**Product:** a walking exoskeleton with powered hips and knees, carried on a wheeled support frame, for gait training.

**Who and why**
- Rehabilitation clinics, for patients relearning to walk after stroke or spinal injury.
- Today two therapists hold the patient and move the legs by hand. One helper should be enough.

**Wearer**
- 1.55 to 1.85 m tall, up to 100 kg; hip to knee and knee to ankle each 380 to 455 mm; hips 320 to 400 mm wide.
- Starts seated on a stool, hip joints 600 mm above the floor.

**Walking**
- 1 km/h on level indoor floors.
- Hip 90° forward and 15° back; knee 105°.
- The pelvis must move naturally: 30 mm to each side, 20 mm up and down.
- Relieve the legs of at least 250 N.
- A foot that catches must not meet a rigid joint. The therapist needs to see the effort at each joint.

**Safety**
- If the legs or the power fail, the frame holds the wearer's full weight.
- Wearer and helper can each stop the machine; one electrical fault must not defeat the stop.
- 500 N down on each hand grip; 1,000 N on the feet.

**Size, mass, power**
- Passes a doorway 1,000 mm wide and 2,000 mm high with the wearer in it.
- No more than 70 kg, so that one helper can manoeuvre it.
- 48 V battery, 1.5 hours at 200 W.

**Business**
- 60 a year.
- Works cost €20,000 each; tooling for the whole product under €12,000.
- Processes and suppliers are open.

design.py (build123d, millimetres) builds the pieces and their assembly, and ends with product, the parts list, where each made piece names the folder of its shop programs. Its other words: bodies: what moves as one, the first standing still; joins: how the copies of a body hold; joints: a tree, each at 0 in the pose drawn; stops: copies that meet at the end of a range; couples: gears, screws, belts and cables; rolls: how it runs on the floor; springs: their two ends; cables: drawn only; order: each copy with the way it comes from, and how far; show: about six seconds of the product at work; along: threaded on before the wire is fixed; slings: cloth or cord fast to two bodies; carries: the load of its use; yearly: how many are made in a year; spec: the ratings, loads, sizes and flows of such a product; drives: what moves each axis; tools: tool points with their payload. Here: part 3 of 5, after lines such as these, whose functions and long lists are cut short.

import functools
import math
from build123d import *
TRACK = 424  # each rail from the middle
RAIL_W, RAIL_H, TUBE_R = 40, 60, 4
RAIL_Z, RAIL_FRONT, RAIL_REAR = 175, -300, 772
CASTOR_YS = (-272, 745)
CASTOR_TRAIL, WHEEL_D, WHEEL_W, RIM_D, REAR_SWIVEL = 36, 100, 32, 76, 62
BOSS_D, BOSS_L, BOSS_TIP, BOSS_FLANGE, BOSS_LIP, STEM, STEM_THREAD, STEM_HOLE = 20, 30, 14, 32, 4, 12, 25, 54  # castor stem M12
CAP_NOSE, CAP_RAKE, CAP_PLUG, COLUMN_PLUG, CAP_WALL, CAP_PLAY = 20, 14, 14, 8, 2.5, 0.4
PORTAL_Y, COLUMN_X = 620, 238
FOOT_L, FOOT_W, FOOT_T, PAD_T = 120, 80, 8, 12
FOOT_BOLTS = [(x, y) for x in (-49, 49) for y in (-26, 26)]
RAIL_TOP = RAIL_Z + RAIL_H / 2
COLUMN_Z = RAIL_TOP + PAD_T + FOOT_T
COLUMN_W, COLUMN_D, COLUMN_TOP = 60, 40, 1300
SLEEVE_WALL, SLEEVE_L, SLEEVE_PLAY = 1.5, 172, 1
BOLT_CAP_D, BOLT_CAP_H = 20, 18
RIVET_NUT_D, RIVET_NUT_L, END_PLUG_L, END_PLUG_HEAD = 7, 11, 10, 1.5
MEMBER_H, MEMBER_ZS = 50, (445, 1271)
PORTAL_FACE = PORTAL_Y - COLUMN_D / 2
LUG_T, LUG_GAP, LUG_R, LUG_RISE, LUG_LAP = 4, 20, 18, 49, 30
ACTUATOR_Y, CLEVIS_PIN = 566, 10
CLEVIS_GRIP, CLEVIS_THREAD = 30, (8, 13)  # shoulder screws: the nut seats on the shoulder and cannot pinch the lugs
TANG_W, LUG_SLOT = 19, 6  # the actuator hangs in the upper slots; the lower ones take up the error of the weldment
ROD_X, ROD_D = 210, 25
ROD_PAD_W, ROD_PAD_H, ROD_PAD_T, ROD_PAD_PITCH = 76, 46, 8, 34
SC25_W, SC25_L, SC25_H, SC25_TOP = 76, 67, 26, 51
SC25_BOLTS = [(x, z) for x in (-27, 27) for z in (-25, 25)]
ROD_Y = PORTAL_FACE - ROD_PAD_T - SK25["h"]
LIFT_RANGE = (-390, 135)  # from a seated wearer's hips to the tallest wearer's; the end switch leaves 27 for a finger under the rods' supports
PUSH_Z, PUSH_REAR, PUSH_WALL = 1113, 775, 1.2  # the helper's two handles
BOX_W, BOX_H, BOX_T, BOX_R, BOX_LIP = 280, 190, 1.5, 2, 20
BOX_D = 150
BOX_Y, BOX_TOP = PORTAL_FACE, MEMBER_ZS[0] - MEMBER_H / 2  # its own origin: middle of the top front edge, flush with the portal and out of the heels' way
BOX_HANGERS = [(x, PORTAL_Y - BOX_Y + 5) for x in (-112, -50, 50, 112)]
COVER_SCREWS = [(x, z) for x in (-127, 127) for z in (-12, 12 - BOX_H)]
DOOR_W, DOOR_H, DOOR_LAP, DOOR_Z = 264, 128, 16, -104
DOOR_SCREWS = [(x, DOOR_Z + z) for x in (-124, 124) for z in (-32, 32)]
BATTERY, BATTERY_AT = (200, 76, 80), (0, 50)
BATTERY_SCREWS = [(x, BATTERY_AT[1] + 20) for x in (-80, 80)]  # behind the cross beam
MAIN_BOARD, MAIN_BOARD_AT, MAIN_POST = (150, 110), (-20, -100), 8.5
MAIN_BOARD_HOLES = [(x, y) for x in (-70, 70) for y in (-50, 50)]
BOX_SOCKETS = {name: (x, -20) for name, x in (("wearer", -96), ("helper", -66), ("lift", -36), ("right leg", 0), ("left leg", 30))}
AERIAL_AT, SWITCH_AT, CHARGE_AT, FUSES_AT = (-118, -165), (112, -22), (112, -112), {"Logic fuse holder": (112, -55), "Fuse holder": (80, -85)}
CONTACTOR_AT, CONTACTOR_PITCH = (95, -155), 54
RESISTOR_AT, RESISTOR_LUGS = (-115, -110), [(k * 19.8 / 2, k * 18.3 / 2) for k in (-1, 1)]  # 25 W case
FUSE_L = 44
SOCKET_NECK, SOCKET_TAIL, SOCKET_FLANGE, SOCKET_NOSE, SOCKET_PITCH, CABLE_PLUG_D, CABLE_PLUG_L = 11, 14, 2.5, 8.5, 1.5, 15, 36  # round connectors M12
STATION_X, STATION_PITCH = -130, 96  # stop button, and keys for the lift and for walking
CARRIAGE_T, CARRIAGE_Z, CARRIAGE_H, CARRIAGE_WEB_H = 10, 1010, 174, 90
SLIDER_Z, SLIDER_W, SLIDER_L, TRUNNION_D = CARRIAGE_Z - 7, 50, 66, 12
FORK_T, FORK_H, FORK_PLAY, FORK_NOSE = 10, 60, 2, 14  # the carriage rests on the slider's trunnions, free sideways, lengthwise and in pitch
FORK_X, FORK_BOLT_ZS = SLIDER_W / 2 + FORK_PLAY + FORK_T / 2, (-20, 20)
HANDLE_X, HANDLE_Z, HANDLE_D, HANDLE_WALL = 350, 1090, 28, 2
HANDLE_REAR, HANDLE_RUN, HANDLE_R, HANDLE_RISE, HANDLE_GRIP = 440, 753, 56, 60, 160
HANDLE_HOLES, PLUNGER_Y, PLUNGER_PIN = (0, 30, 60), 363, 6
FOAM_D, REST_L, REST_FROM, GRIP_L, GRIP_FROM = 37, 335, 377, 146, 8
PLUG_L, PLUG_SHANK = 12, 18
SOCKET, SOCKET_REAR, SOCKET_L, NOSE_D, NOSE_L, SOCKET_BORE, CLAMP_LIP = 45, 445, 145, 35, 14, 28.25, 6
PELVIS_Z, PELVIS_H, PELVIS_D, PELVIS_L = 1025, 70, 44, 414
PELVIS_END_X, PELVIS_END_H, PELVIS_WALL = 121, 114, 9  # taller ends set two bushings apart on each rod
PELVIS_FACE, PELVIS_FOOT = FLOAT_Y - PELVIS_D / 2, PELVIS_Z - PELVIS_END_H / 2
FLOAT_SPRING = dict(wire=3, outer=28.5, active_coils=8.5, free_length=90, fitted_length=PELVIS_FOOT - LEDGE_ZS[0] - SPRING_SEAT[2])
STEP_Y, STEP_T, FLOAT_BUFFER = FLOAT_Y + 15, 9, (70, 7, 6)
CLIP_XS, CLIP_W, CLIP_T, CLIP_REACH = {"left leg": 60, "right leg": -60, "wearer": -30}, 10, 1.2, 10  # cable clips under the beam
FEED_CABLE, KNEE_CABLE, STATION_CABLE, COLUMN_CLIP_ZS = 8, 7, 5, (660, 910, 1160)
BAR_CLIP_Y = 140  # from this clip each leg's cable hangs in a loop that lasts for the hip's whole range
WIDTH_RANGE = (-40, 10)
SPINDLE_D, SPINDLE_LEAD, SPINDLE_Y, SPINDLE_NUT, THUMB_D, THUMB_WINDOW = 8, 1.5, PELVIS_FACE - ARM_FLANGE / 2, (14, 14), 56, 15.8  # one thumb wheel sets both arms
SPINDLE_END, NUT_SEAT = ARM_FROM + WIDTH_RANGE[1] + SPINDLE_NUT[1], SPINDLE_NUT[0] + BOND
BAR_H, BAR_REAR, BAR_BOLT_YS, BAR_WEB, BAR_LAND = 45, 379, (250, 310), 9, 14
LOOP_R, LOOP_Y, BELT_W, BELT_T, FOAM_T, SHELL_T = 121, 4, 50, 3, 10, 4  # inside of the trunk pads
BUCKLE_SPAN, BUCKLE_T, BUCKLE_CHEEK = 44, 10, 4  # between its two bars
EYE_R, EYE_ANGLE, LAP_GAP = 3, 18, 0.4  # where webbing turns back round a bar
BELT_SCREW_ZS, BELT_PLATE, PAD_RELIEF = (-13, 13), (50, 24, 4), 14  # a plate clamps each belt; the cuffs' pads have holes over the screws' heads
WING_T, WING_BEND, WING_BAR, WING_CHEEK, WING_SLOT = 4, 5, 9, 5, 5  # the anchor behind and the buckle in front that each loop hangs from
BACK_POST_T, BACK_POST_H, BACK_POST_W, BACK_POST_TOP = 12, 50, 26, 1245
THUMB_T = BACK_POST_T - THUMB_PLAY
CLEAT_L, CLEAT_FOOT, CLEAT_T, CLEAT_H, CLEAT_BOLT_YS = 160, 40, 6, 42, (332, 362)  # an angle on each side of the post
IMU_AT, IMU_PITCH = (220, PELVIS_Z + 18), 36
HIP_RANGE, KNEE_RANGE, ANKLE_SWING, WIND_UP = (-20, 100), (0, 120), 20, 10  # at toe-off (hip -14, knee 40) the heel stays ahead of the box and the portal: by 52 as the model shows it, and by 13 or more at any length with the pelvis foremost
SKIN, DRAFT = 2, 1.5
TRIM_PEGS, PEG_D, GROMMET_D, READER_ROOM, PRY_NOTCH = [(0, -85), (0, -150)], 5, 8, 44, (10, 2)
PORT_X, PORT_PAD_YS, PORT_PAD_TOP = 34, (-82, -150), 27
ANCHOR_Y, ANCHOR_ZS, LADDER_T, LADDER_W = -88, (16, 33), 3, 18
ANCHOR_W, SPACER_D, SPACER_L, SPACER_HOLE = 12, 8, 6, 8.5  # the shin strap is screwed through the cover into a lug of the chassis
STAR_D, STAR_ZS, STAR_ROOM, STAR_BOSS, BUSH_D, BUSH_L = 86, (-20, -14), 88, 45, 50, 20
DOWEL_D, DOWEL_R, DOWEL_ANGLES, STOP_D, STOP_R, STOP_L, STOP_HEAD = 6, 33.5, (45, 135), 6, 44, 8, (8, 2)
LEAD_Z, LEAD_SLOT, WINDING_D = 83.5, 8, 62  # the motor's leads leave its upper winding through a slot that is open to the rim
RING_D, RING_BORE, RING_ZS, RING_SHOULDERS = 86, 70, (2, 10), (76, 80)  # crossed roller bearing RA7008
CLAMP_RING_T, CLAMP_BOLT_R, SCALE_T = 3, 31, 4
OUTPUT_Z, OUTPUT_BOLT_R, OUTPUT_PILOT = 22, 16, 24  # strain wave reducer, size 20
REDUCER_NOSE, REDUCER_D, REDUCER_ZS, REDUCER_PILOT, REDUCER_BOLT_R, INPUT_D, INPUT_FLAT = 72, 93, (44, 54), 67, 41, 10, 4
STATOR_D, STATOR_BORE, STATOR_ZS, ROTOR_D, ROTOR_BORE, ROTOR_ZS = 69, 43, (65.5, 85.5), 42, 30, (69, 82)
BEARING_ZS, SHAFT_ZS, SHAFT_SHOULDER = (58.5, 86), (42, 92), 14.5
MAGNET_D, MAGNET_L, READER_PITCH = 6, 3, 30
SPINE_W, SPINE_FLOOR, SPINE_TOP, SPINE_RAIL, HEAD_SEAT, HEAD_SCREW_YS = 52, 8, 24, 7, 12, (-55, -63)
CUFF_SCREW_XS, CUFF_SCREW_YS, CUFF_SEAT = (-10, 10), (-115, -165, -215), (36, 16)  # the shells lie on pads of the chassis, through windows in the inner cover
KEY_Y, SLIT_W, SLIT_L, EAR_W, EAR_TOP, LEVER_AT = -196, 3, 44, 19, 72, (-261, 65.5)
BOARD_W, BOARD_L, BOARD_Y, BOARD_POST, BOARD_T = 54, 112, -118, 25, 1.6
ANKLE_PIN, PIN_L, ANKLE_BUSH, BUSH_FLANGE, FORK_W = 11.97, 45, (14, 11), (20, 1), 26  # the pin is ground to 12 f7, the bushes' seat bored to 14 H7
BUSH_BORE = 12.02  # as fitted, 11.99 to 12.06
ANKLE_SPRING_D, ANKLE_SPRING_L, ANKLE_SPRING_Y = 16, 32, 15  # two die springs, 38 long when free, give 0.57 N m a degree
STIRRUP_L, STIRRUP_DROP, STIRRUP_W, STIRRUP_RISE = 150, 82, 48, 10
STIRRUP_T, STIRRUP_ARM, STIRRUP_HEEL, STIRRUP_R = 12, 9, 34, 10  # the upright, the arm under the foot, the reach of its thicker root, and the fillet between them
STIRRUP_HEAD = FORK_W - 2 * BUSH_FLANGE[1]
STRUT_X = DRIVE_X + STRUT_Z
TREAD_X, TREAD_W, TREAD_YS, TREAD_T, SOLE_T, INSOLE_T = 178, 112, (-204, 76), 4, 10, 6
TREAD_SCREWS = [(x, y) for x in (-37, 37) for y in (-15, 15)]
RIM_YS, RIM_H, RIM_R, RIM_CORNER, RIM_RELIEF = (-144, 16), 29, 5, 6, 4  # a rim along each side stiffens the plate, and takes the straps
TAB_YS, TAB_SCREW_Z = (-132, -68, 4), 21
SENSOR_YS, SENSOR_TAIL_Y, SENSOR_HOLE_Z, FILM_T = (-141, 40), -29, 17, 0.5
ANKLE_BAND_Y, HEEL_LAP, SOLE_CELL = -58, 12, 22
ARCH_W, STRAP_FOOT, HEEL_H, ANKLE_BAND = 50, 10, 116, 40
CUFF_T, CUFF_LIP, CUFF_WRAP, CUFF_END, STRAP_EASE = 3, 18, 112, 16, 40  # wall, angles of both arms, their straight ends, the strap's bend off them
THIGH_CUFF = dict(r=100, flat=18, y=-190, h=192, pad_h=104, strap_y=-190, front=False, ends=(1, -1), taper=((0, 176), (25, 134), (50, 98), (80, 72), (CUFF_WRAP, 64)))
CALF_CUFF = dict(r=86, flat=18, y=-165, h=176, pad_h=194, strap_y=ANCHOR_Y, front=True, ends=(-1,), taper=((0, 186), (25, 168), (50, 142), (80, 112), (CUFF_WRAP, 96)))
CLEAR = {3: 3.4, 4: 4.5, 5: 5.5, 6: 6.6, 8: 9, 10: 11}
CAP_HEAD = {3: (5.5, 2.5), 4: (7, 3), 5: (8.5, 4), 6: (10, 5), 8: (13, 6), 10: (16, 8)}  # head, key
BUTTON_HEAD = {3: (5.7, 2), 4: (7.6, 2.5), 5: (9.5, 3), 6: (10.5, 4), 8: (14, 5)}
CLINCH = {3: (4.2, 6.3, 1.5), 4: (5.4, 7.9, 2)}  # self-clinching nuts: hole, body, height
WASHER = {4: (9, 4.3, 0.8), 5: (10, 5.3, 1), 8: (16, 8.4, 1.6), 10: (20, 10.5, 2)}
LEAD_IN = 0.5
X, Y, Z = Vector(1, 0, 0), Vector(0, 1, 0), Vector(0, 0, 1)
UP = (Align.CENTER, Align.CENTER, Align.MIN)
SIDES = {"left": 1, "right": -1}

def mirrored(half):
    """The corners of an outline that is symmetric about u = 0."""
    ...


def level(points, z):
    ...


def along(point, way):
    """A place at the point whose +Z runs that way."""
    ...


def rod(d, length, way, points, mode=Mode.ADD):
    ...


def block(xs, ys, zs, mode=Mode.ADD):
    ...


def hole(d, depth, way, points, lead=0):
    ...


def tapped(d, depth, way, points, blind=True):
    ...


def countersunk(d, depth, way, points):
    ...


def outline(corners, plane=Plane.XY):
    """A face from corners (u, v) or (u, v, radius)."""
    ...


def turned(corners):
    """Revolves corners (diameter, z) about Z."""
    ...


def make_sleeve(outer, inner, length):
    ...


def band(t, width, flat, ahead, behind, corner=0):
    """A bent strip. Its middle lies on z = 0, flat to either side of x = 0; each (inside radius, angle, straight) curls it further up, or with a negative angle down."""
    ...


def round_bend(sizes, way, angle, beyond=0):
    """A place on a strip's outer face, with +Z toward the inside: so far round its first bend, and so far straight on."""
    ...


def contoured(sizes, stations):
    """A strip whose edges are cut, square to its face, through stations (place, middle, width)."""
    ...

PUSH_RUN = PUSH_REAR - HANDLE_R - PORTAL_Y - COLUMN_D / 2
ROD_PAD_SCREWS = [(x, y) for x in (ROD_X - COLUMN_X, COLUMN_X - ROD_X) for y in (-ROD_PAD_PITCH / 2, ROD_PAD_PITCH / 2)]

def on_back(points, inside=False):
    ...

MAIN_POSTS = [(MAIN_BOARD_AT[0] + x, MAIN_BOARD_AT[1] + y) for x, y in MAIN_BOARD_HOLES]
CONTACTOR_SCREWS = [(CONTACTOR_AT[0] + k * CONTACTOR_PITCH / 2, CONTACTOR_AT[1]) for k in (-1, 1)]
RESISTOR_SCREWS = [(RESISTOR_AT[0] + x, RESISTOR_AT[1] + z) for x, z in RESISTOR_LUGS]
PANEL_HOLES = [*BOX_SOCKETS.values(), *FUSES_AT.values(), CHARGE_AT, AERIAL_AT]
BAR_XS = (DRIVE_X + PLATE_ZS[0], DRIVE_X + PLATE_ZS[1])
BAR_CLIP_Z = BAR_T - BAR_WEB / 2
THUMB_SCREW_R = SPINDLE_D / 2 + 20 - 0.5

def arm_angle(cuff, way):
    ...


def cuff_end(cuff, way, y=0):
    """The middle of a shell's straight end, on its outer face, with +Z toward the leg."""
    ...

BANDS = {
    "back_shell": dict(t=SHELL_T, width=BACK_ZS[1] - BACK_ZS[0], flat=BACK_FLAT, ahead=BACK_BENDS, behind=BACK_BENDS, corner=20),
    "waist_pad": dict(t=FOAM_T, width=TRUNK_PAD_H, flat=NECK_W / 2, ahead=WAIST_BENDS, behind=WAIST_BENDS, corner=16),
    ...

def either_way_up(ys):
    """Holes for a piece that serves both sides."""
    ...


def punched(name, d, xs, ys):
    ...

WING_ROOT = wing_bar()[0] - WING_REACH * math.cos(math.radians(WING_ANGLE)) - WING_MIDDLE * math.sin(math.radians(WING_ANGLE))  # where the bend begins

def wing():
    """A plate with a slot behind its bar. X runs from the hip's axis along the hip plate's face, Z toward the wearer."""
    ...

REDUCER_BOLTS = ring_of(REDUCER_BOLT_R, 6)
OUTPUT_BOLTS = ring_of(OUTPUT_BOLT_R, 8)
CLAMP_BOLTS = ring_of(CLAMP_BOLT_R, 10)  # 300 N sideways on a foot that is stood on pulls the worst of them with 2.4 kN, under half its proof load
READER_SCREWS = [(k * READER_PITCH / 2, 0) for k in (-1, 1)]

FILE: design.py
def make_stirrup():  # in the ankle block's frame; a wearer on one foot bends its upright to 90 MPa
    t, head, seat = STIRRUP_T / 2, STIRRUP_HEAD / 2, -STIRRUP_DROP
    floor, neck, root = seat - STIRRUP_ARM, -STIRRUP_HEAD / 2 - 1, seat - STIRRUP_ARM + STIRRUP_T
    side = [(STIRRUP_RISE, head), (neck, head), (neck - 16, t, 20), (floor, t, STIRRUP_R), (floor, -STIRRUP_L), (seat, -STIRRUP_L), (seat, -STIRRUP_HEEL - 10, 20), (root, -STIRRUP_HEEL, 20),
            (root, -t, STIRRUP_R), (neck - 16, -t, 20), (neck, -head), (STIRRUP_RISE, -head)]
    edge = STIRRUP_W / 2
    drop = (edge - ANKLE_SPRING_Y) * math.tan(math.radians(ANKLE_SWING))
    with BuildPart() as part:
        extrude(outline(side, Plane.YZ), edge, both=True)
        for k in (-1, 1):
            extrude(outline([(k * ANKLE_SPRING_Y, STIRRUP_RISE), (k * edge, STIRRUP_RISE - drop), (k * edge, STIRRUP_RISE)]), head, both=True, mode=Mode.SUBTRACT)
        hole(ANKLE_BUSH[0], STIRRUP_HEAD, -Z, [(0, 0, head)], LEAD_IN)
        tapped(5, STIRRUP_ARM, Y, [(y, floor, TREAD_X + x - STRUT_X) for x, y in TREAD_SCREWS], blind=False)
    return part.part


def pin_section(d=ANKLE_PIN):
    end = ANKLE_PIN - 1
    lead = 3 * (d - end) / 2
    return [(0, 0), (end, 0), (d, lead), (d, PIN_L - lead), (end, PIN_L), (0, PIN_L)]


def make_ankle_pin():
    with BuildPart() as part:
        turned(pin_section())
    return part.part


def footprint(inset=0):
    with BuildSketch() as sketch:
        with Locations((0, sum(TREAD_YS) / 2)):
            SlotOverall(TREAD_YS[1] - TREAD_YS[0] - 2 * inset, TREAD_W - 2 * inset, rotation=90)
    return sketch.sketch


RIM_ROOT, RIM_L, RIM_Y = TREAD_W / 2 - TREAD_T - RIM_R, RIM_YS[1] - RIM_YS[0], sum(RIM_YS) / 2  # where the rims' bends begin, their length and their middle
RIM_BENDS = [(RIM_R, 90, RIM_H - TREAD_T - RIM_R)]


def foot_plate_face():
    """What stays flat, with the reliefs at the rims' ends."""
    shape = footprint()
    with BuildSketch() as sketch:
        add(shape)
        with Locations([(s * TREAD_W / 2, RIM_Y) for s in (-1, 1)]):
            Rectangle(2 * (TREAD_T + RIM_R), RIM_L + RIM_RELIEF, mode=Mode.SUBTRACT)
        with Locations([(s * TREAD_W / 2, RIM_Y + k * (RIM_L + RIM_RELIEF) / 2) for s in (-1, 1) for k in (-1, 1)]):
            SlotOverall(2 * (TREAD_T + RIM_R + RIM_RELIEF + 1), RIM_RELIEF, mode=Mode.SUBTRACT)
    return sketch.sketch


def make_foot_plate():
    rims = band(TREAD_T, RIM_L, RIM_ROOT, RIM_BENDS, RIM_BENDS, RIM_CORNER)
    with BuildPart() as part:
        extrude(foot_plate_face(), TREAD_T)
        with Locations((0, RIM_Y, 0)):
            add(rims)
        countersunk(5, TREAD_T, -Z, level(TREAD_SCREWS, TREAD_T))
        tapped(4, TREAD_W, X, [(-TREAD_W / 2, y, TAB_SCREW_Z) for y in TAB_YS], blind=False)
        hole(7, TREAD_W, X, [(-TREAD_W / 2, SENSOR_TAIL_Y, SENSOR_HOLE_Z)])  # for the sensor's lead
    return part.part


def make_sole():  # the right one is the left turned over
    with BuildPart() as part:
        extrude(footprint(), SOLE_T / 2, both=True)
        block((STRUT_X - STIRRUP_L - TREAD_X - 1, TREAD_W), (-STIRRUP_W / 2 - 1, STIRRUP_W / 2 + 1), (-SOLE_T, SOLE_T), Mode.SUBTRACT)
        cells = [(x, y) for x in (-1.4 * SOLE_CELL, 0, 1.4 * SOLE_CELL) for y in (-158, -128, -98, -68, -40)] + [(k * 0.7 * SOLE_CELL, 46) for k in (-1, 1)]
        hole(SOLE_CELL, SOLE_T, Z, level(cells, -SOLE_T / 2))
    return part.part


def make_insole():
    with BuildPart() as part:
        extrude(footprint(TREAD_T + RIM_R), INSOLE_T)
    return part.part


def foot_strap(name, ways, across=0, back=TAB_SCREW_Z - STRAP_FOOT):
    """With a screw hole in those ends, so far across the strap and back from the end."""
    sizes = BANDS[name]
    strip = band(**sizes)
    with BuildPart() as part:
        add(strip)
        for way in ways:
            r, _, straight = sizes["ahead" if way > 0 else "behind"][0]
            hole(CLEAR[4], TREAD_W, X * way, [(0, across, BELT_T + r + straight - back)])
    return part.part


def make_toe_strap():
    return foot_strap("toe_strap", [1])


def make_toe_flap():
    return foot_strap("toe_flap", [-1])


def make_instep_strap():
    return foot_strap("instep_strap", [1])


def make_instep_flap():
    return foot_strap("instep_flap", [-1])


def make_heel_cup():
    return foot_strap("heel_cup", [1, -1], TAB_SCREW_Z - STRAP_FOOT - HEEL_H / 2, HEEL_LAP)


def make_ankle_strap():
    return band(**BANDS["ankle_strap"])


def cuff_holes(cuff, height):
    return either_way_up(y - cuff["y"] for y in CUFF_SCREW_YS if abs(y - cuff["y"]) < height / 2)


def tapered_shell(sizes, cuff):
    """Full height on the drive, narrower round the leg, with a round end."""
    way, (_, tip) = 1 if cuff["front"] else -1, cuff["taper"][-1]
    lip = [(round_bend(sizes, -way, angle, beyond), 0, cuff["h"] + more) for angle, beyond, more in ((CUFF_LIP, CUFF_END + 4, 60), (0, 0, 24))]
    wrap = [(round_bend(sizes, way, angle), 0, height) for angle, height in cuff["taper"]]
    strip, end = contoured(sizes, lip + wrap + [(round_bend(sizes, way, CUFF_WRAP, CUFF_END + 4), 0, tip)]), round_bend(sizes, way, CUFF_WRAP, CUFF_END)
    with BuildPart() as part:
        add(strip)
        fillet([part.edges().sort_by_distance((end * Pos(0, k * tip / 2, CUFF_T / 2)).position)[0] for k in (-1, 1)], 12)
    return part.part


def shell_of(name, cuff):
    strip = tapered_shell(BANDS[name], cuff)
    with BuildPart() as part:
        add(strip)
        hole(CLEAR[5], CUFF_T, Z, [(x, y, 0) for x in CUFF_SCREW_XS for y in cuff_holes(cuff, cuff["h"])])
        with Locations([cuff_end(cuff, way, y) for way in cuff["ends"] for y in either_way_up([cuff["strap_y"] - cuff["y"]])]):
            Cylinder(CLINCH[4][0] / 2, 3 * CUFF_T, mode=Mode.SUBTRACT)
    return part.part


def make_thigh_shell():
    return shell_of("thigh_shell", THIGH_CUFF)


def make_calf_shell():
    return shell_of("calf_shell", CALF_CUFF)


def make_thigh_pad():
    return punched("thigh_pad", PAD_RELIEF, CUFF_SCREW_XS, cuff_holes(THIGH_CUFF, THIGH_CUFF["pad_h"]))


def make_shin_pad():
    return punched("shin_pad", PAD_RELIEF, CUFF_SCREW_XS, cuff_holes(CALF_CUFF, CALF_CUFF["pad_h"]))


def make_calf_pad():
    return band(**BANDS["calf_pad"])


def make_float_spring():
    return make_sleeve(FLOAT_SPRING["outer"], FLOAT_SPRING["outer"] - 2 * FLOAT_SPRING["wire"], FLOAT_SPRING["fitted_length"])


# ================================================================ Bought parts

def key_socket(key, top, depth):
    with BuildSketch(Plane.XY.offset(top - depth)) as sketch:
        RegularPolygon(key / 2, 6, major_radius=False)
    extrude(sketch.sketch, depth, mode=Mode.SUBTRACT)


def make_cap_screw(d, length):
    head, key = CAP_HEAD[d]
    with BuildPart() as part:
        turned([(0, -length), (d, -length), (d, 0), (head, 0), (head, 0.9 * d), (0.9 * head, d), (0, d)])
        key_socket(key, d, 0.55 * d)
    return part.part


def make_shoulder_screw():
    (head, _), (d, length) = CAP_HEAD[CLEVIS_PIN], CLEVIS_THREAD
    with BuildPart() as part:
        turned([(0, -CLEVIS_GRIP - length), (d, -CLEVIS_GRIP - length), (d, -CLEVIS_GRIP), (CLEVIS_PIN, -CLEVIS_GRIP), (CLEVIS_PIN, 0), (head, 0), (head, 6), (head - 2, 7), (0, 7)])
        key_socket(5, 7, 4.5)
    return part.part


def make_button_screw(d, length):
    head, key = BUTTON_HEAD[d]
    with BuildPart() as part:
        turned([(0, -length), (d, -length), (d, 0), (head, 0), (head, 0.1 * d), (0.8 * head, 0.36 * d), (0.5 * head, 0.55 * d), (0, 0.55 * d)])
        key_socket(key, 0.55 * d, 0.35 * d)
    return part.part


def make_flat_screw(d, length):
    with BuildPart() as part:
        turned([(0, -length), (d, -length), (d, -0.62 * d), (2.24 * d, 0), (0, 0)])
        key_socket(BUTTON_HEAD[d][1], 0, 0.4 * d)
    return part.part

def make_set_screw(d, length):
    with BuildPart() as part:
        turned([(0, -length), (0.78 * d, -length), (d, 0.11 * d - length), (d, 0), (0, 0)])
        key_socket(d / 2, 0, 0.45 * d)
    return part.part


def hexagon(flats, z, height):
    with BuildSketch(Plane.XY.offset(z)) as sketch:
        RegularPolygon(flats / 2, 6, major_radius=False)
    extrude(sketch.sketch, height)


def make_nut(d, flats, height, collar=0):
    with BuildPart() as part:
        hexagon(flats, 0, height)
        if collar:
            rod(0.9 * flats, collar, Z, [(0, 0, height)])
        hole(d, height + collar, Z, [(0, 0, 0)])
    return part.part


def make_dowel(d, length):
    with BuildPart() as part:
        turned([(0, 0), (0.8 * d, 0), (d, 0.1 * d), (d, length - 0.1 * d), (0.8 * d, length), (0, length)])
    return part.part


def make_standoff():
    with BuildPart() as part:
        hexagon(5.5, 0, BOARD_POST)
        rod(3, 6, -Z, [(0, 0, 0)])
        hole(3, 6, -Z, [(0, 0, BOARD_POST)])
    return part.part


def make_clinch_nut(d):
    shank, body, height = CLINCH[d]
    with BuildPart() as part:
        turned([(d, -0.9), (shank, -0.9), (shank, 0), (body, 0), (body, height), (d, height)])
    return part.part


def make_grommet():  # a tenth tight on the trim's peg
    bore, rim, lip = 0.9 * PEG_D, GROMMET_D + 3, 1.5
    with BuildPart() as part:
        turned([(bore, -SKIN - lip), (rim - 1, -SKIN - lip), (rim - 1, -SKIN), (GROMMET_D, -SKIN), (GROMMET_D, 0), (rim, 0), (rim, lip), (bore, lip)])
    return part.part


def clip_eye(d):
    """Where a cable lies in its clip, which is screwed on at the origin."""
    return 0, CLIP_REACH, d / 2 + 2 * CLIP_T


def make_cable_clip(d):  # the cable runs along X
    eye = [Vector(clip_eye(d)) - X * CLIP_W / 2]
    with BuildPart() as part:
        block((-CLIP_W / 2, CLIP_W / 2), (-CLIP_W / 2, CLIP_REACH), (0, 2 * CLIP_T))
        rod(d + 2 * CLIP_T, CLIP_W, X, eye)
        hole(d - 0.05, CLIP_W, X, eye)
        hole(CLEAR[4], 2 * CLIP_T, Z, [(0, 0, 0)])
    return part.part


def make_adhesive_clip():  # the cable runs along X
    with BuildPart() as part:
        Box(19, 19, CLIP_T, align=UP)
        Box(CLIP_W, 8, 8, align=UP)
        hole(STATION_CABLE, CLIP_W, X, [(-CLIP_W / 2, 0, 4)])
    return part.part


def make_panel_socket():  # its flange stands on z = 0
    with BuildPart() as part:
        turned([(0, -SOCKET_TAIL), (10, -SOCKET_TAIL), (10, -SOCKET_NECK), (12, -SOCKET_NECK), (12, SOCKET_NOSE), (0, SOCKET_NOSE)])
        hexagon(14, 0, SOCKET_FLANGE)
    return part.part


def make_cable_plug(length):  # in its socket's frame
    with BuildPart() as part:
        turned([(12, SOCKET_FLANGE), (CABLE_PLUG_D, SOCKET_FLANGE), (CABLE_PLUG_D, length - 8), (10, length), (0, length), (0, SOCKET_NOSE), (12, SOCKET_NOSE)])
    return part.part


def make_hole_plug():  # its head stands on z = 0
    with BuildPart() as part:
        d = SPACER_HOLE + 0.3
        turned([(0, -SKIN - 0.4), (d - 1, -SKIN - 0.4), (d, -SKIN), (d, 0), (d + 3, 0), (d + 2, 1), (0, 1.2)])
    return part.part


def make_bolt_cap():
    bore, roof = CAP_HEAD[10][0] / 2 - 0.15, 10.5
    with BuildPart() as part:
        revolve(outline([(bore, 0), (BOLT_CAP_D / 2, 0), (BOLT_CAP_D / 2, BOLT_CAP_H, BOLT_CAP_D / 2 - 1), (0, BOLT_CAP_H), (0, roof), (bore, roof)], Plane.XZ), Axis.Z)
    return part.part


def make_float_buffer():
    with BuildPart() as part:
        Box(*FLOAT_BUFFER, align=UP)
    return part.part


def make_width_spindle():  # along Z, with a flat for the wheel's set screw
    with BuildPart() as part:
        Cylinder(SPINDLE_D / 2, 2 * SPINDLE_END)
        block((THUMB_SCREW_R - 20, SPINDLE_D), (-SPINDLE_D, SPINDLE_D), (-4, 4), Mode.SUBTRACT)
    return part.part


def make_end_plug(d, wall):
    with BuildPart() as part:
        bore = d - 2 * wall + 0.5
        turned([(0, 0), (bore - 4, 0), (bore - 4, -END_PLUG_L), (bore - 1, -END_PLUG_L), (bore, 1 - END_PLUG_L), (bore, 0), (d, 0), (d, 1), (d - 1, END_PLUG_HEAD), (0, END_PLUG_HEAD)])
    return part.part


def make_rivet_nut():  # flush with the wall
    with BuildPart() as part:
        turned([(5, 0), (5, -RIVET_NUT_L), (RIVET_NUT_D - 1, -RIVET_NUT_L), (RIVET_NUT_D, 0.5 - RIVET_NUT_L), (RIVET_NUT_D, 0)])
    return part.part


CASTOR_TOP = RAIL_Z - RAIL_H / 2 - BOSS_LIP
CROWN_ZS = (CASTOR_TOP - 27, CASTOR_TOP - 15)


def make_castor_stem():
    with BuildPart() as part:
        low, high = CROWN_ZS
        turned([(0, low - 3), (24, low - 3), (24, low - 0.1), (14, low - 0.1), (14, high + 0.1), (52, high + 0.1), (52, high + 4), (36, high + 7), (STEM, high + 7), (STEM, CASTOR_TOP + 22), (0, CASTOR_TOP + 22)])
        hexagon(22, high + 7, CASTOR_TOP - high - 7)
    return part.part


def make_castor_fork():  # the wheel trails along +Y, under the brake pedal
    (low, high), axle, half = CROWN_ZS, (CASTOR_TRAIL, WHEEL_D / 2), WHEEL_W / 2 + 3
    with BuildPart() as part:
        rod(56, high - low, Z, [(0, 0, low)])
        extrude(outline([(-18, high - 2), (-18, low - 8, 8), (axle[0] - 10, axle[1] - 12, 8), (axle[0] + 13, axle[1] - 12, 10), (axle[0] + 15, 86, 12), (70, 100, 6), (66, high - 2, 6)], Plane.YZ), half + 3, both=True)
        block((-half, half), (-30, 80), (0, low), Mode.SUBTRACT)
        extrude(outline([(56, high - 4), (56, low - 6), (78, low - 4), (104, low - 18, 2), (108, low - 11, 2), (88, low + 2), (108, low + 6, 2), (107, high + 2, 2)], Plane.YZ), half - 4, both=True)
        rod(8, 2 * half, X, [(-half, *axle)])
        for way in (X, -X):
            rod(15, 4, way, [way * (half + 3) + Vector(0, *axle)])
            rod(11, 2, way, [way * (half + 3) + Vector(0, 56, low - 6)])
        hole(14.1, high, Z, [(0, 0, low)])
    return part.part


def make_castor_wheel():
    half = WHEEL_W / 2
    with BuildPart() as part:
        side = [(8.1, half + 2.8), (22, half + 2.8), (26, half - 5), (RIM_D - 14, half - 5), (RIM_D - 10, half - 1), (RIM_D, half - 1)]
        turned(side + [(d, -z) for d, z in reversed(side)])
    return part.part


def make_castor_tyre():
    with BuildPart() as part:
        revolve(outline([(RIM_D / 2, -WHEEL_W / 2), (WHEEL_D / 2, -WHEEL_W / 2, 10), (WHEEL_D / 2, WHEEL_W / 2, 10), (RIM_D / 2, WHEEL_W / 2)], Plane.XZ), Axis.Z)
    return part.part


def make_shaft_support(sk):  # stands on z = 0, the shaft along Y
    ys = (-sk["t"] / 2, sk["t"] / 2)
    with BuildPart() as part:
        block((-sk["w"] / 2, sk["w"] / 2), ys, (0, sk["base"]))
        block((-sk["tower"] / 2, sk["tower"] / 2), ys, (0, sk["top"]))
        hole(sk["d"], sk["t"], Y, [(0, ys[0], sk["h"])])
        block((-0.75, 0.75), ys, (sk["h"], sk["top"]), Mode.SUBTRACT)
        hole(CLEAR[6], sk["base"], Z, [(k * sk["pitch"] / 2, 0, 0) for k in (-1, 1)])
        hole(9, 2, -X, [(sk["tower"] / 2, 0, sk["top"] - 6)])
        rod(5, 4, X, [(-2, 0, sk["top"] - 6)])
    return part.part


def make_foot_sensor():  # a pad under heel and ball, and a tail; the right one is the left turned over
    with BuildPart() as part:
        with BuildSketch():
            with Locations([(0, y) for y in SENSOR_YS]):
                Circle(12.5)
            with Locations((0, sum(SENSOR_YS) / 2)):
                Rectangle(8, SENSOR_YS[1] - SENSOR_YS[0])
            with Locations((0, SENSOR_TAIL_Y)):
                Rectangle(RIM_ROOT, 8, align=(Align.MIN, Align.CENTER))
        extrude(amount=FILM_T / 2, both=True)
    return part.part


def make_encoder_magnet():
    with BuildPart() as part:
        Cylinder(MAGNET_D / 2, MAGNET_L, align=UP)
    return part.part


def make_bushing_block():  # stands on z = 0, the shaft along Y
    with BuildPart() as part:
        half = [(SC25_W / 2, 0), (SC25_W / 2, 20), (20, 20), (20, SC25_TOP - 8), (12, SC25_TOP)]
        extrude(outline(mirrored(half), Plane.XZ), SC25_L / 2, both=True)
        hole(ROD_D + 0.04, SC25_L, Y, [(0, -SC25_L / 2, SC25_H)])
        hole(8, 18, Z, level(SC25_BOLTS, 0))
    return part.part


CLEVIS_ZS = (MEMBER_ZS[0] + LUG_RISE - LUG_SLOT / 2, MEMBER_ZS[1] - LUG_RISE)
TRACK_W, GEARBOX_ZS = 36, (CLEVIS_ZS[0] + 27, CLEVIS_ZS[0] + 85)


def make_actuator_case():
    with BuildPart() as part:
        with BuildSketch(Plane.XY.offset(GEARBOX_ZS[1])):
            RectangleRounded(TRACK_W, TRACK_W, 8)
        extrude(amount=CLEVIS_ZS[1] - 24 - GEARBOX_ZS[1])
        extrude(outline([(-36, -30, 10), (36, -30, 10), (36, 30, 10), (-36, 30, 10)], Plane.XY.offset(GEARBOX_ZS[0])), GEARBOX_ZS[1] - GEARBOX_ZS[0], dir=Z)
        rod(56, 110, -X, [(-36, 0, sum(GEARBOX_ZS) / 2)])
        with BuildSketch(Plane.YZ.offset(36)):  # for the crank that lowers it by hand
            with Locations((0, sum(GEARBOX_ZS) / 2)):
                RegularPolygon(5, 6, major_radius=False)
        extrude(amount=12)
        for z, way, root in zip(CLEVIS_ZS, (1, -1), (GEARBOX_ZS[0], CLEVIS_ZS[1] - 24)):
            extrude(outline([(-13, root), (-13, z - way * 13, 12), (13, z - way * 13, 12), (13, root)], Plane.YZ), TANG_W / 2, both=True)
        hole(CLEVIS_PIN + 0.1, LUG_GAP, X, [(-LUG_GAP / 2, 0, z) for z in CLEVIS_ZS])
    return part.part


def make_actuator_slider():
    reach = FORK_X + FORK_T / 2 + FORK_PLAY
    with BuildPart() as part:
        with Locations((0, 0, SLIDER_Z)):
            Box(SLIDER_W, SLIDER_W, SLIDER_L)
        rod(TRUNNION_D, 2 * reach, X, [(-reach, 0, SLIDER_Z)])
        with BuildSketch(Plane.XY.offset(SLIDER_Z)):
            RectangleRounded(TRACK_W + 0.2, TRACK_W + 0.2, 8)
        extrude(amount=SLIDER_L / 2, both=True, mode=Mode.SUBTRACT)
    return part.part


def make_plunger_case(thread, neck, d, length, pull, **pin):
    bore, roof = PLUNGER_PIN + 0.05, 6 + pull
    with BuildPart() as part:
        turned([(bore, -neck), (thread, -neck), (thread, 0), (d, 0), (d, length), (bore, length), (bore, roof), (10, roof), (10, 4), (bore, 4)])
    return part.part


def make_plunger_pin(d, length, tip, knob, **case):
    with BuildPart() as part:
        turned([(0, -tip), (PLUNGER_PIN, -tip), (PLUNGER_PIN, 4), (9.8, 4), (9.8, 6), (PLUNGER_PIN, 6), (PLUNGER_PIN, length), (d, length), (knob, length + 4), (knob, length + 10), (0, length + 10)])
    return part.part


def make_handle_clamp():  # grips the socket's nose and, with its lip, the handlebar; its bolt stands on the +X side
    with BuildPart() as part:
        Cylinder(23, NOSE_L + CLAMP_LIP, align=UP)
        block((14, 31), (-13, 13), (0, NOSE_L + CLAMP_LIP))
        block((0, 32), (-1.5, 1.5), (0, NOSE_L + CLAMP_LIP), Mode.SUBTRACT)
        hole(NOSE_D, NOSE_L, Z, [(0, 0, 0)])
        hole(HANDLE_D, CLAMP_LIP, Z, [(0, 0, NOSE_L)])
        rod(5, 26, Y, [(25, -13, NOSE_L / 2)])
        rod(12, 12, -Y, [(25, -13, NOSE_L / 2)])
        extrude(outline([(19, 13), (32, 13), (32, 29, 7), (-12, 30, 18), (-40, 12), (-38, 9), (-11, 25, 14), (19, 24)], Plane.XY.offset(2)), NOSE_L - 4, dir=Z)
    return part.part


def make_clamp_lever():  # a cam lever on an M5 rod, which points to -Z like a screw's shank
    with BuildPart() as part:
        rod(5, EAR_W + 7, -Z, [(0, 0, 0)])
        extrude(outline([(-4, 0), (7, 0), (7, 6), (13, 0, 4), (16, -30), (20, -30), (19, 6, 14), (4, 15, 6), (-4, 15, 4)], Plane.XZ), 4.5, both=True)
    return part.part


def make_station():
    with BuildPart() as part:
        with BuildSketch():
            RectangleRounded(STATION_PITCH + 14, 42, 5)
        extrude(amount=4)
        with BuildSketch():
            RectangleRounded(STATION_PITCH - 16, 42, 5)
        extrude(amount=32)
        rod(11, 3, Z, [(29, -10, 32), (29, 10, 32), (14, 0, 32)])
        hole(CLEAR[5], 4, Z, [(k * STATION_PITCH / 2, 0, 0) for k in (-1, 1)])
    return part.part


def make_stop_button():
    with BuildPart() as part:
        turned([(0, 0), (18, 0), (18, 8), (32, 10), (32, 15), (22, 19), (0, 19)])
    return part.part


def make_battery():
    with BuildPart() as part:
        with BuildSketch():
            RectangleRounded(*BATTERY[:2], 6)
        extrude(amount=BATTERY[2])
        hole(5, 10, Z, [(x, y - BATTERY_AT[1], 0) for x, y in BATTERY_SCREWS])
    return part.part


def make_flanged_unit(size, pitch, d):
    """A contactor or sensor with a screw lug at each end."""
    with BuildPart() as part:
        Box(*size, align=UP)
        Box(pitch + 2.5 * d, min(size[1], 3 * d), 3, align=UP)
        hole(CLEAR[d], 3, Z, [(k * pitch / 2, 0, 0) for k in (-1, 1)])
    return part.part


def make_brake_resistor():
    with BuildPart() as part:
        Box(14, 27, 14, align=UP)
        rod(2, 49, Y, [(0, -24.5, 7)])
        with Locations(level(RESISTOR_LUGS, 0)):
            Box(8, 8, 2, align=UP)
        hole(CLEAR[3], 2, Z, level(RESISTOR_LUGS, 0))
    return part.part


def make_main_switch():
    with BuildPart() as part:
        block((-10.5, 10.5), (-7.5, 7.5), (0, 2))
        block((-9.5, 9.5), (-6.35, 6.35), (-11, 0))
        block((-8.3, 8.3), (-5, 5), (2, 4.5))
        block((-3.9, 3.9), (-2.4, 2.4), (-17, -11))
    return part.part


def make_panel_unit(head, length):
    """A fuse holder, socket or aerial with an M12 neck."""
    with BuildPart() as part:
        turned([(0, -length), (10, -length), (10, -10), (12, -10), (12, 0), (16, 0), (16, head), (0, head)])
    return part.part


def make_buckle():  # closed, its two halves as one, and the adjuster as one bar
    with BuildPart() as part:
        with BuildSketch():
            RectangleRounded(BUCKLE_SPAN + BUCKLE_T, BELT_W + 1 + 2 * BUCKLE_CHEEK, 3)
        extrude(amount=BUCKLE_T / 2, both=True)
        for k in (-1, 1):
            block((k * (BUCKLE_SPAN / 2 - EYE_R - BELT_T - 0.5), k * BUCKLE_SPAN), (-(BELT_W + 1) / 2, (BELT_W + 1) / 2), (-BUCKLE_T, BUCKLE_T), Mode.SUBTRACT)
        rod(2 * EYE_R, BELT_W + 1, Y, [(k * BUCKLE_SPAN / 2, -(BELT_W + 1) / 2, 0) for k in (-1, 1)])
    return part.part


def make_seat_buckle():  # closed, with its tongue and adjuster as one bar
    frame = wing()
    with BuildPart() as part:
        add(frame)
        block((WING_ROOT - 18, WING_ROOT), (-BELT_W / 2, BELT_W / 2), (WING_T, WING_T + 6))
    return part.part


def make_ratchet_strap(cuff, tail=False):
    """In the frame of its shell: a loop round the leg, whose front end lies on the shell or, with a tail, on the drive's cover."""
    r, flat, t, leave = cuff["r"] + CUFF_T, cuff["flat"], LADDER_T, 40
    eased = (r - CUFF_END / math.tan(math.radians(STRAP_EASE / 2)), STRAP_EASE, CUFF_END)
    ahead, behind = ([(r, 180 - arm_angle(cuff, way) - STRAP_EASE, CUFF_END), eased] for way in (1, -1))
    loop = Pos(0, 0, 2 * r + t) * Rot(180, 0, 0) * band(t, LADDER_W, flat, ahead + [(r, CUFF_WRAP - leave, 1)] * tail, behind)
    on = lambda radius, angle: (flat + radius * math.sin(math.radians(angle)), r - radius * math.cos(math.radians(angle)))
    with BuildPart() as part:
        add(loop)
        for a0, a1, thick, wide in ((80, 104, 8, LADDER_W + 8), (86, 98, 14, LADDER_W - 2)):  # the ratchet and its lever
            with BuildSketch(Plane.XZ):
                with BuildLine():
                    arcs = [ThreePointArc(on(k, a0), on(k, (a0 + a1) / 2), on(k, a1)) for k in (r + 1, r + thick)]
                    Line(arcs[0] @ 0, arcs[1] @ 0)
                    Line(arcs[0] @ 1, arcs[1] @ 1)
                make_face()
            extrude(amount=wide / 2, both=True)
        if tail:
            edge = [(PORT_X + SPACER_L, -z) for z in (1, ANCHOR_ZS[1] + 8)]
            extrude(outline([on(r, leave), *edge, (edge[1][0] + t, edge[1][1]), (edge[0][0] + t, edge[0][1] - 1.5), on(r + t, leave)], Plane.XZ), LADDER_W / 2, both=True)
            hole(CLEAR[4], t, X, [(edge[0][0], 0, -z) for z in ANCHOR_ZS])
        with Locations([cuff_end(cuff, way) for way in cuff["ends"]]):
            Cylinder(CLEAR[4] / 2, 3 * t, mode=Mode.SUBTRACT)
    return part.part


def make_reducer_case():
    low, high = REDUCER_ZS
    with BuildPart() as part:
        turned([(56.2, OUTPUT_Z + 2), (REDUCER_NOSE - 0.02, OUTPUT_Z + 2), (REDUCER_NOSE - 0.02, low), (REDUCER_D, low), (REDUCER_D, high), (REDUCER_PILOT, high), (REDUCER_PILOT, high + 3), (24, high + 3), (24, high), (56.2, high)])
        hole(CLEAR[5], high - low, Z, level(REDUCER_BOLTS, low))
    return part.part


def make_flexspline():  # with the output flange
    with BuildPart() as part:
        turned([(OUTPUT_PILOT, OUTPUT_Z), (56, OUTPUT_Z), (56, REDUCER_ZS[1] - 0.2), (48, REDUCER_ZS[1] - 0.2), (48, OUTPUT_Z + 12), (12, OUTPUT_Z + 12), (12, OUTPUT_Z + 3), (OUTPUT_PILOT, OUTPUT_Z + 3)])
        hole(6, 11, Z, level(OUTPUT_BOLTS, OUTPUT_Z))
    return part.part


def make_wave_generator():
    low, (z0, z1) = SHAFT_ZS[0], REDUCER_ZS
    with BuildPart() as part:
        turned([(CLEAR[4], low - 3), (20, low - 3), (20, z0), (47.6, z0), (47.6, z1 - 1), (20, z1 - 1), (20, z1 + 1), (CLEAR[4], z1 + 1)])
        with BuildSketch(Plane.XY.offset(low)):
            Circle(INPUT_D / 2)
            with Locations((INPUT_FLAT + 0.02, 0)):
                Rectangle(INPUT_D, INPUT_D, align=(Align.MIN, Align.CENTER), mode=Mode.SUBTRACT)
        extrude(amount=z1, mode=Mode.SUBTRACT)
    return part.part


def make_encoder_ring():
    with BuildPart() as part:
        Cylinder(RING_SHOULDERS[0] / 2, SCALE_T, align=UP)
        hole(BUSH_D + 2, SCALE_T, Z, [(0, 0, 0)])
        hole(CLEAR[4], SCALE_T, Z, level(CLAMP_BOLTS, 0))
    return part.part


def make_encoder_head():
    with BuildPart() as part:
        block((-5.5, 5.5), (-RING_SHOULDERS[0] / 2 - 0.5, HEAD_SCREW_YS[1] - 5), (HEAD_SEAT, HEAD_SEAT + 6))
        hole(CLEAR[3], 6, Z, [(0, y, HEAD_SEAT) for y in HEAD_SCREW_YS])
    return part.part


def make_motor_encoder():
    with BuildPart() as part:
        turned([(0, 0.6), (12, 0.6), (12, 0), (38, 0), (38, 3), (0, 3)])
        hole(CLEAR[3], 3, Z, level(READER_SCREWS, 0))
    return part.part


def make_stator():
    low, high = STATOR_ZS
    with BuildPart() as part:
        turned([(STATOR_BORE, 0), (STATOR_D, 0), (STATOR_D, ROTOR_ZS[1] - low), (WINDING_D, ROTOR_ZS[1] - low), (WINDING_D, high - low), (STATOR_BORE, high - low)])
    return part.part


def make_stop_pin():  # its head stands on z = 0
    d, head = STOP_HEAD
    with BuildPart() as part:
        turned([(0, 0), (d, 0), (d, head), (STOP_D, head), (STOP_D, head + STOP_L - LEAD_IN), (STOP_D - 1, head + STOP_L), (0, head + STOP_L)])
    return part.part


def make_ankle_bush():  # its flange stands on z = 0
    (d, length), (flange, t) = ANKLE_BUSH, BUSH_FLANGE
    with BuildPart() as part:
        turned([(BUSH_BORE, t), (BUSH_BORE, -length), (d, -length), (d, 0), (flange, 0), (flange, t)])
    return part.part


# ================================================================ Where each copy stands, and how it gets there

PLACED, JOINS, JOINTS, STOPS, SPRINGS, COUPLES, DRIVES, CABLES, SLINGS, WHEELS, TOOLS = {}, [], [], [], [], [], [], [], [], [], []
HERE = Location()


def put(piece, body, *places):
    """Adds copies of a piece to a body, and gives their names."""
    there = PLACED.setdefault(piece, [])
    there += [(place, body) for place in places]
    return [f"{piece}-{k + 1}" for k in range(len(there) - len(places), len(there))]


def copies(piece, shape):
    return [place * shape for place, _ in PLACED[piece]]


def spot(frame, point):
    return [round(v, 3) for v in (frame * Pos(*point)).position]


def heading(frame, way):
    return [round(b - a, 5) for a, b in zip(frame.position, (frame * Pos(*way)).position)]


def step(names, come=None, travel=0, frame=HERE):
    return {"put": names, "from": heading(frame, come), "travel": travel} if come else {"put": names}


def threaded(names):
    """Webbing that is drawn round its bars, and then sewn or set."""
    return {"put": names, "in_place": "threaded"}


def group(name, steps, come=None, travel=0, frame=HERE):
    return [{"group": name, "steps": steps}, step(["@" + name], come, travel, frame)]


def screws(kind, d, length, body, way, points, frame=HERE, deep=0):
    """Screws that go in along the way, with their heads on the points. Those in metal without a lock nut get medium threadlocker."""
    return step(put(f"{kind} screw M{d}x{length}", body, *[frame * along(p, -way) for p in points]), -way, length + deep + 2, frame)


def loose(piece, body, way, points, travel, frame=HERE):
    """Washers, nuts, pins and the like that stand on the points, and come from that way."""
    return step(put(piece, body, *[frame * along(p, way) for p in points]), way, travel, frame)


def washered(kind, d, length, body, way, points, frame=HERE):
    """Screws whose washers lie on the points."""
    return [loose(f"Washer M{d}", body, -way, points, 5, frame), screws(kind, d, length, body, way, [Vector(p) - way * WASHER[d][2] for p in points], frame)]


def join(how, first, others):
    JOINS.extend([first, other, how] for other in others)


def rivet_nuts(tube, way, points):
    nuts = loose("Rivet nut", "frame", way, points, RIVET_NUT_L + 2)
    join("crimp", tube, nuts["put"])
    return nuts


def clinched(piece, sheet, way, points, travel, frame):
    """Self-clinching nuts or standoffs, pressed into the sheet from that way."""
    fitted = loose(piece, "frame", way, points, travel, frame)
    join("press", sheet[0], fitted["put"])
    return fitted


def end_plugs(piece, body, tubes, way, points):
    plugs = loose(piece, body, way, points, END_PLUG_L + 1)
    JOINS.extend([tube, plug, "press"] for tube, plug in zip(tubes, plugs["put"]))
    return plugs


def joint(name, kind, on, moves, at, axis, limits=None, **more):
    JOINTS.append({"name": name, "type": kind, "on": on, "moves": moves, "at": list(at), "axis": list(axis), **({"range": list(limits)} if limits else {}), **more})


def stops(name, limits, pairs):
    STOPS.extend({"joint": name, "at": at, "between": pair} for at, pair in zip(limits, pairs))


def placed(origin, x, z):
    return Plane(origin, x_dir=x, z_dir=z).location


def base_steps():
    beam = put("Cross beam", "frame", Pos(0, PORTAL_Y, RAIL_Z))
    rails = put("Base rail", "frame", *[Pos(s * TRACK, 0, RAIL_Z) for s in (1, -1)])
    corners = [(s * TRACK, y) for s in (1, -1) for y in CASTOR_YS]
    bosses = put("Castor boss", "frame", *[Pos(x, y, RAIL_Z - RAIL_H / 2) for x, y in corners])
    pads = put("Beam pad", "frame", *[Pos(s * COLUMN_X, PORTAL_Y, RAIL_TOP) for s in (1, -1)])
    join("weld", beam[0], rails + pads)  # MIG fillets
    steps = [step(beam), step(rails[:1], X, 10), step(rails[1:], -X, 10), step(bosses, -Z, RAIL_H + 5), step(pads, Z, 10)]
    for k, (x, y) in enumerate(corners):
        rear, name = y > 0, f"{'left' if x > 0 else 'right'} {'rear' if y > 0 else 'front'}"
        way = Y if rear else -Y
        cap = put("Rail cap", "frame", placed((x, RAIL_REAR if rear else RAIL_FRONT, RAIL_Z), -X if rear else X, way))
        join("weld", rails[k // 2], [bosses[k]])
        join("glue", rails[k // 2], cap)
        fork = Pos(x, y, 0) * Rot(0, 0, -REAR_SWIVEL * rear)
        wheel = fork * along((0, CASTOR_TRAIL, WHEEL_D / 2), X)
        castor = put("Castor stem", "frame", Pos(x, y, 0)) + put("Castor fork", name + " fork", fork) + put("Castor wheel", name + " wheel", wheel) + put("Castor tyre", name + " wheel", wheel)
        joint(name + " swivel", "hinge", "frame", name + " fork", (x, y, CROWN_ZS[1]), Z)
        joint(name + " wheel", "hinge", name + " fork", name + " wheel", spot(wheel, (0, 0, 0)), heading(wheel, Z))
        WHEELS.append([name + " wheel", castor[3]])
        steps += [step(cap, way, CAP_PLUG + 4), step(castor, -Z, 26)]
    return steps


def portal_steps():
    feet = put("Column foot", "frame", *[Pos(s * COLUMN_X, PORTAL_Y, COLUMN_Z - FOOT_T) for s in (1, -1)])
    columns = put("Column", "frame", *[Pos(s * COLUMN_X, PORTAL_Y, COLUMN_Z) for s in (1, -1)])
    sleeves = put("Column sleeve", "frame", *[Pos(s * COLUMN_X, PORTAL_Y + SLEEVE_PLAY, COLUMN_Z) for s in (1, -1)])  # clamped to the column's front face for welding
    members = put("Lower member", "frame", Pos(0, PORTAL_Y, MEMBER_ZS[0]) * Rot(0, 180, 0)) + put("Top member", "frame", Pos(0, PORTAL_Y, MEMBER_ZS[1]))
    lugs = [put("Lift lug", "frame", *[placed((x - way * LUG_T / 2, ACTUATOR_Y, z - way * LUG_RISE), Y, X * way) for x in (-(LUG_GAP + LUG_T) / 2, (LUG_GAP + LUG_T) / 2)]) for z, way in zip(MEMBER_ZS, (-1, 1))]
    caps = put("Column cap", "frame", *[Pos(s * COLUMN_X, PORTAL_Y, COLUMN_TOP) for s in (1, -1)])
    grips = [Pos(s * COLUMN_X, PORTAL_Y + COLUMN_D / 2, PUSH_Z) * Rot(0, 90 - 90 * s, 0) for s in (1, -1)]
    handles, ends = put("Push handle", "frame", *grips), [grip * along((-HANDLE_R, PUSH_RUN + HANDLE_R, 0), -X) for grip in grips]
    for k in (0, 1):
        join("weld", columns[k], members + [sleeves[k], feet[k], handles[k]])
        join("weld", sleeves[k], [feet[k]])
        join("weld", members[k], lugs[k])
        join("glue", columns[k], [caps[k]])
    welded = [step(columns[:1]), step(members, -X, 10), step(columns[1:], -X, 10), step(sleeves, -Z, SLEEVE_L + 5), step(feet, -Z, 10), step(lugs[0] + lugs[1], -Y, 40), step(handles, Y, 10)]
    bolts = [(s * COLUMN_X + x, PORTAL_Y + y, COLUMN_Z) for s in (1, -1) for x, y in FOOT_BOLTS]
    hung = [rivet_nuts(members[0], -Z, [(x, BOX_Y + y, BOX_TOP) for x, y in BOX_HANGERS]), *box_steps()]
    washers, heads = washered("Cap", 10, 20, "frame", -Z, bolts)
    domes = loose("Bolt cap", "frame", Z, [Vector(bolt) + Z * WASHER[10][2] for bolt in bolts], 12)
    JOINS.extend([head, dome, "press"] for head, dome in zip(heads["put"], domes["put"]))
    steps = group("portal", welded + hung, Z, 20) + [step(caps, Z, COLUMN_PLUG + 4), washers, heads, domes]
    for handle, end in zip(handles, ends):
        foam, plug = put("Grip sleeve", "frame", end), put("Push plug", "frame", end * Pos(0, 0, GRIP_L))
        join("glue", handle, foam + plug)
        steps += [{"put": foam, "along": handle}, step(plug, Z, PLUG_SHANK + 2, end)]
    pads = [placed((s * ROD_X, PORTAL_FACE, z), X, -Y) for s in (1, -1) for z in MEMBER_ZS]
    for k, s in enumerate((1, -1)):
        steps.append(rivet_nuts(columns[k], -Y, [(s * COLUMN_X, PORTAL_FACE, z + dz) for z in MEMBER_ZS for dz in (-ROD_PAD_PITCH / 2, ROD_PAD_PITCH / 2)]))
        steps.append(rivet_nuts(members[k], -Y, [(side * (2 * ROD_X - COLUMN_X), PORTAL_FACE, MEMBER_ZS[k] + dz) for side in (1, -1) for dz in (-ROD_PAD_PITCH / 2, ROD_PAD_PITCH / 2)]))
    steps += [rivet_nuts(members[1], Z, [(STATION_X + k * STATION_PITCH / 2, PORTAL_Y, MEMBER_ZS[1] + MEMBER_H / 2) for k in (-1, 1)]), step(put("Rod pad", "frame", *pads), -Y, 10)]
    steps += [screws("Cap", 5, 16, "frame", -Z, level(ROD_PAD_SCREWS, ROD_PAD_T), pad) for pad in pads]
    actuator = put("Actuator case", "frame", Pos(0, ACTUATOR_Y, 0)) + put("Actuator slider", "carriage", Pos(0, ACTUATOR_Y, 0))
    cheek = LUG_GAP / 2 + LUG_T
    eyes = lambda x: [(x, ACTUATOR_Y, z) for z in CLEVIS_ZS]
    steps += [step(actuator, -Y, 70), loose("Washer M10", "frame", X, eyes(cheek), 5), loose("Shoulder screw", "frame", X, eyes(CLEVIS_GRIP - cheek), CLEVIS_GRIP + CLEVIS_THREAD[1] + 2),
              loose("Lock nut M8", "frame", -X, eyes(-cheek), 20)]
    joint("lift", "slide", "frame", "carriage", (0, ROD_Y, CARRIAGE_Z), Z, LIFT_RANGE, holds_by=actuator)
    DRIVES.append({"joint": "lift", "by": actuator, "rated": 2500, "peak": 3000, "speed": 15, "brake": True})
    clips = put("Adhesive clip", "frame", *[placed((COLUMN_W / 2 - COLUMN_X, PORTAL_Y, z), Z, X) for z in COLUMN_CLIP_ZS])
    join("glue", columns[1], clips)
    return steps + [step(clips, X, 5)] + station_steps("frame", Pos(STATION_X, PORTAL_Y, MEMBER_ZS[1] + MEMBER_H / 2))


def station_steps(body, frame):
    unit = put("Stop station", body, frame) + put("Stop button", body, frame * Pos(-12, 0, 32))
    return [step(unit, Z, 10, frame), screws("Cap", 5, 12, body, -Z, [(k * STATION_PITCH / 2, 0, 4) for k in (-1, 1)], frame)]


BOX = Pos(0, BOX_Y, BOX_TOP)
MAIN = BOX * placed((MAIN_BOARD_AT[0], BOX_D - BOX_T - MAIN_POST, MAIN_BOARD_AT[1]), X, -Y)

def box_steps():
    wall = lambda at: BOX * placed(on_back([at], True)[0], X, -Y)
    body, cover = put("Box body", "frame", BOX), put("Box cover", "frame", BOX)
    switch = put("Main switch", "frame", BOX * placed(on_back([SWITCH_AT])[0], X, Y))
    join("snap", body[0], switch)
    legs, signals = (on_back(at for name, at in BOX_SOCKETS.items() if ("leg" in name) == leg) for leg in (True, False))
    steps = [step(body), clinched("Clinch nut M4", body, Y, [(x, 2 * BOX_T, z) for x, z in COVER_SCREWS], 5, BOX), clinched("Clinch nut M3", body, Y, on_back(RESISTOR_SCREWS), 5, BOX),
             {**clinched("Clinch standoff M3x10", body, -Y, on_back(MAIN_POSTS), 14, BOX), "from": list(Y)}, step(put("Main board", "frame", MAIN), -Y, 10),
             screws("Cap", 3, 6, "frame", -Z, level(MAIN_BOARD_HOLES, BOARD_T), MAIN),
             {"put": put("Contactor", "frame", wall(CONTACTOR_AT)), "path": [[0, -60, 0], [0, 0, BOX_LIP], [0, -BOX_D, 0]]}, step(put("Brake resistor", "frame", wall(RESISTOR_AT)), -Y, BOX_D),
             screws("Button", 4, 12, "frame", -Y, on_back(CONTACTOR_SCREWS), BOX), loose("Lock nut M4", "frame", -Y, [(x, y - 3, z) for x, y, z in on_back(CONTACTOR_SCREWS, True)], 45, BOX),
             screws("Cap", 3, 6, "frame", Y, [(x, y - 2, z) for x, y, z in on_back(RESISTOR_SCREWS, True)], BOX, BOX_D),
             step(switch, Y, 20), loose("Bus socket", "frame", Y, legs, SOCKET_TAIL + 2, BOX), loose("Signal socket", "frame", Y, signals, SOCKET_TAIL + 2, BOX),
             *[loose(holder, "frame", Y, on_back([at]), FUSE_L + 4, BOX) for holder, at in FUSES_AT.items()],
             loose("Charge socket", "frame", Y, on_back([CHARGE_AT]), 22, BOX), loose("Aerial", "frame", Y, on_back([AERIAL_AT]), SOCKET_TAIL + 2, BOX),
             loose("Panel nut", "frame", -Y, on_back(PANEL_HOLES, True), FUSE_L + 2, BOX)]
    door = BOX * placed((0, 0, DOOR_Z), X, -Y)
    return group("box", steps, -Z, 10) + [
        screws("Cap", 5, 10, "frame", Z, level(BOX_HANGERS, -BOX_T), BOX, BOX_H),
        *group("box cover", [step(cover), clinched("Clinch nut M4", cover, Y, [(x, BOX_T, z) for x, z in DOOR_SCREWS], 5, BOX)], -Y, BOX_D + 5), screws("Button", 4, 6, "frame", Y, [(x, 0, z) for x, z in COVER_SCREWS], BOX),
        {"put": put("Battery", "frame", BOX * Pos(*BATTERY_AT, BOX_T - BOX_H)), "path": [[0, 0, 39], [0, -100, 0]]},
        screws("Button", 5, 10, "frame", Z, level(BATTERY_SCREWS, -BOX_H), BOX),
        step(put("Battery door", "frame", door), -Y, 10), screws("Button", 4, 6, "frame", Y, [(x, -BOX_T, z) for x, z in DOOR_SCREWS], BOX),
        loose("Bus plug", "frame", Y, legs, SOCKET_NOSE, BOX), loose("Signal plug", "frame", Y, signals, SOCKET_NOSE, BOX)]


CLIPS = {name: placed((x, PELVIS_FACE + PELVIS_WALL / 2, PELVIS_Z - PELVIS_H / 2), X if "leg" in name else -X, -Z) for name, x in CLIP_XS.items()}
BAR_CLIPS = {side: placed((s * (BAR_XS[0] + BAR_CLIP_Z), BAR_CLIP_Y, PELVIS_Z - BAR_H / 2), Y * s, -Z) for side, s in SIDES.items()}


def post_steps():
    """The back post between its cleats, which also carry the spindle that sets the pelvis' width."""
    post, axle, half = placed((0, 0, 0), Y, X), placed((0, SPINDLE_Y, PELVIS_Z), Z, X), BACK_POST_T / 2
    cleats = put("Post cleat", "pelvis", *[placed((s * half, PELVIS_FACE, PELVIS_Z), -Y, Z * s) for s in (1, -1)])
    turns = [360 * width / SPINDLE_LEAD for width in WIDTH_RANGE]
    joint("width wheel", "hinge", "pelvis", "width wheel", axle.position, -X, turns)
    return [step(put("Width spindle", "width wheel", axle)), step(put("Width wheel", "width wheel", axle), X, SPINDLE_END + THUMB_T), screws("Set", 5, 20, "width wheel", -X, [(THUMB_SCREW_R, 0, 0)], axle, 5),
            step(cleats[:1], X, SPINDLE_END), step(cleats[1:], -X, SPINDLE_END), step(put("Back post", "pelvis", post), -Y, 65),
            screws("Cap", 8, 35, "pelvis", -X, [(half + CLEAT_T, y, PELVIS_Z) for y in CLEAT_BOLT_YS]), loose("Lock nut M8", "pelvis", -X, [(-half - CLEAT_T, y, PELVIS_Z) for y in CLEAT_BOLT_YS], 14),
            step(put("Motion sensor", "pelvis", post * along((*IMU_AT, -half), -Z)), -X, 10),
            screws("Cap", 3, 10, "pelvis", Z, [(IMU_AT[0] + k * IMU_PITCH / 2, IMU_AT[1], -half - 3) for k in (-1, 1)], post)]
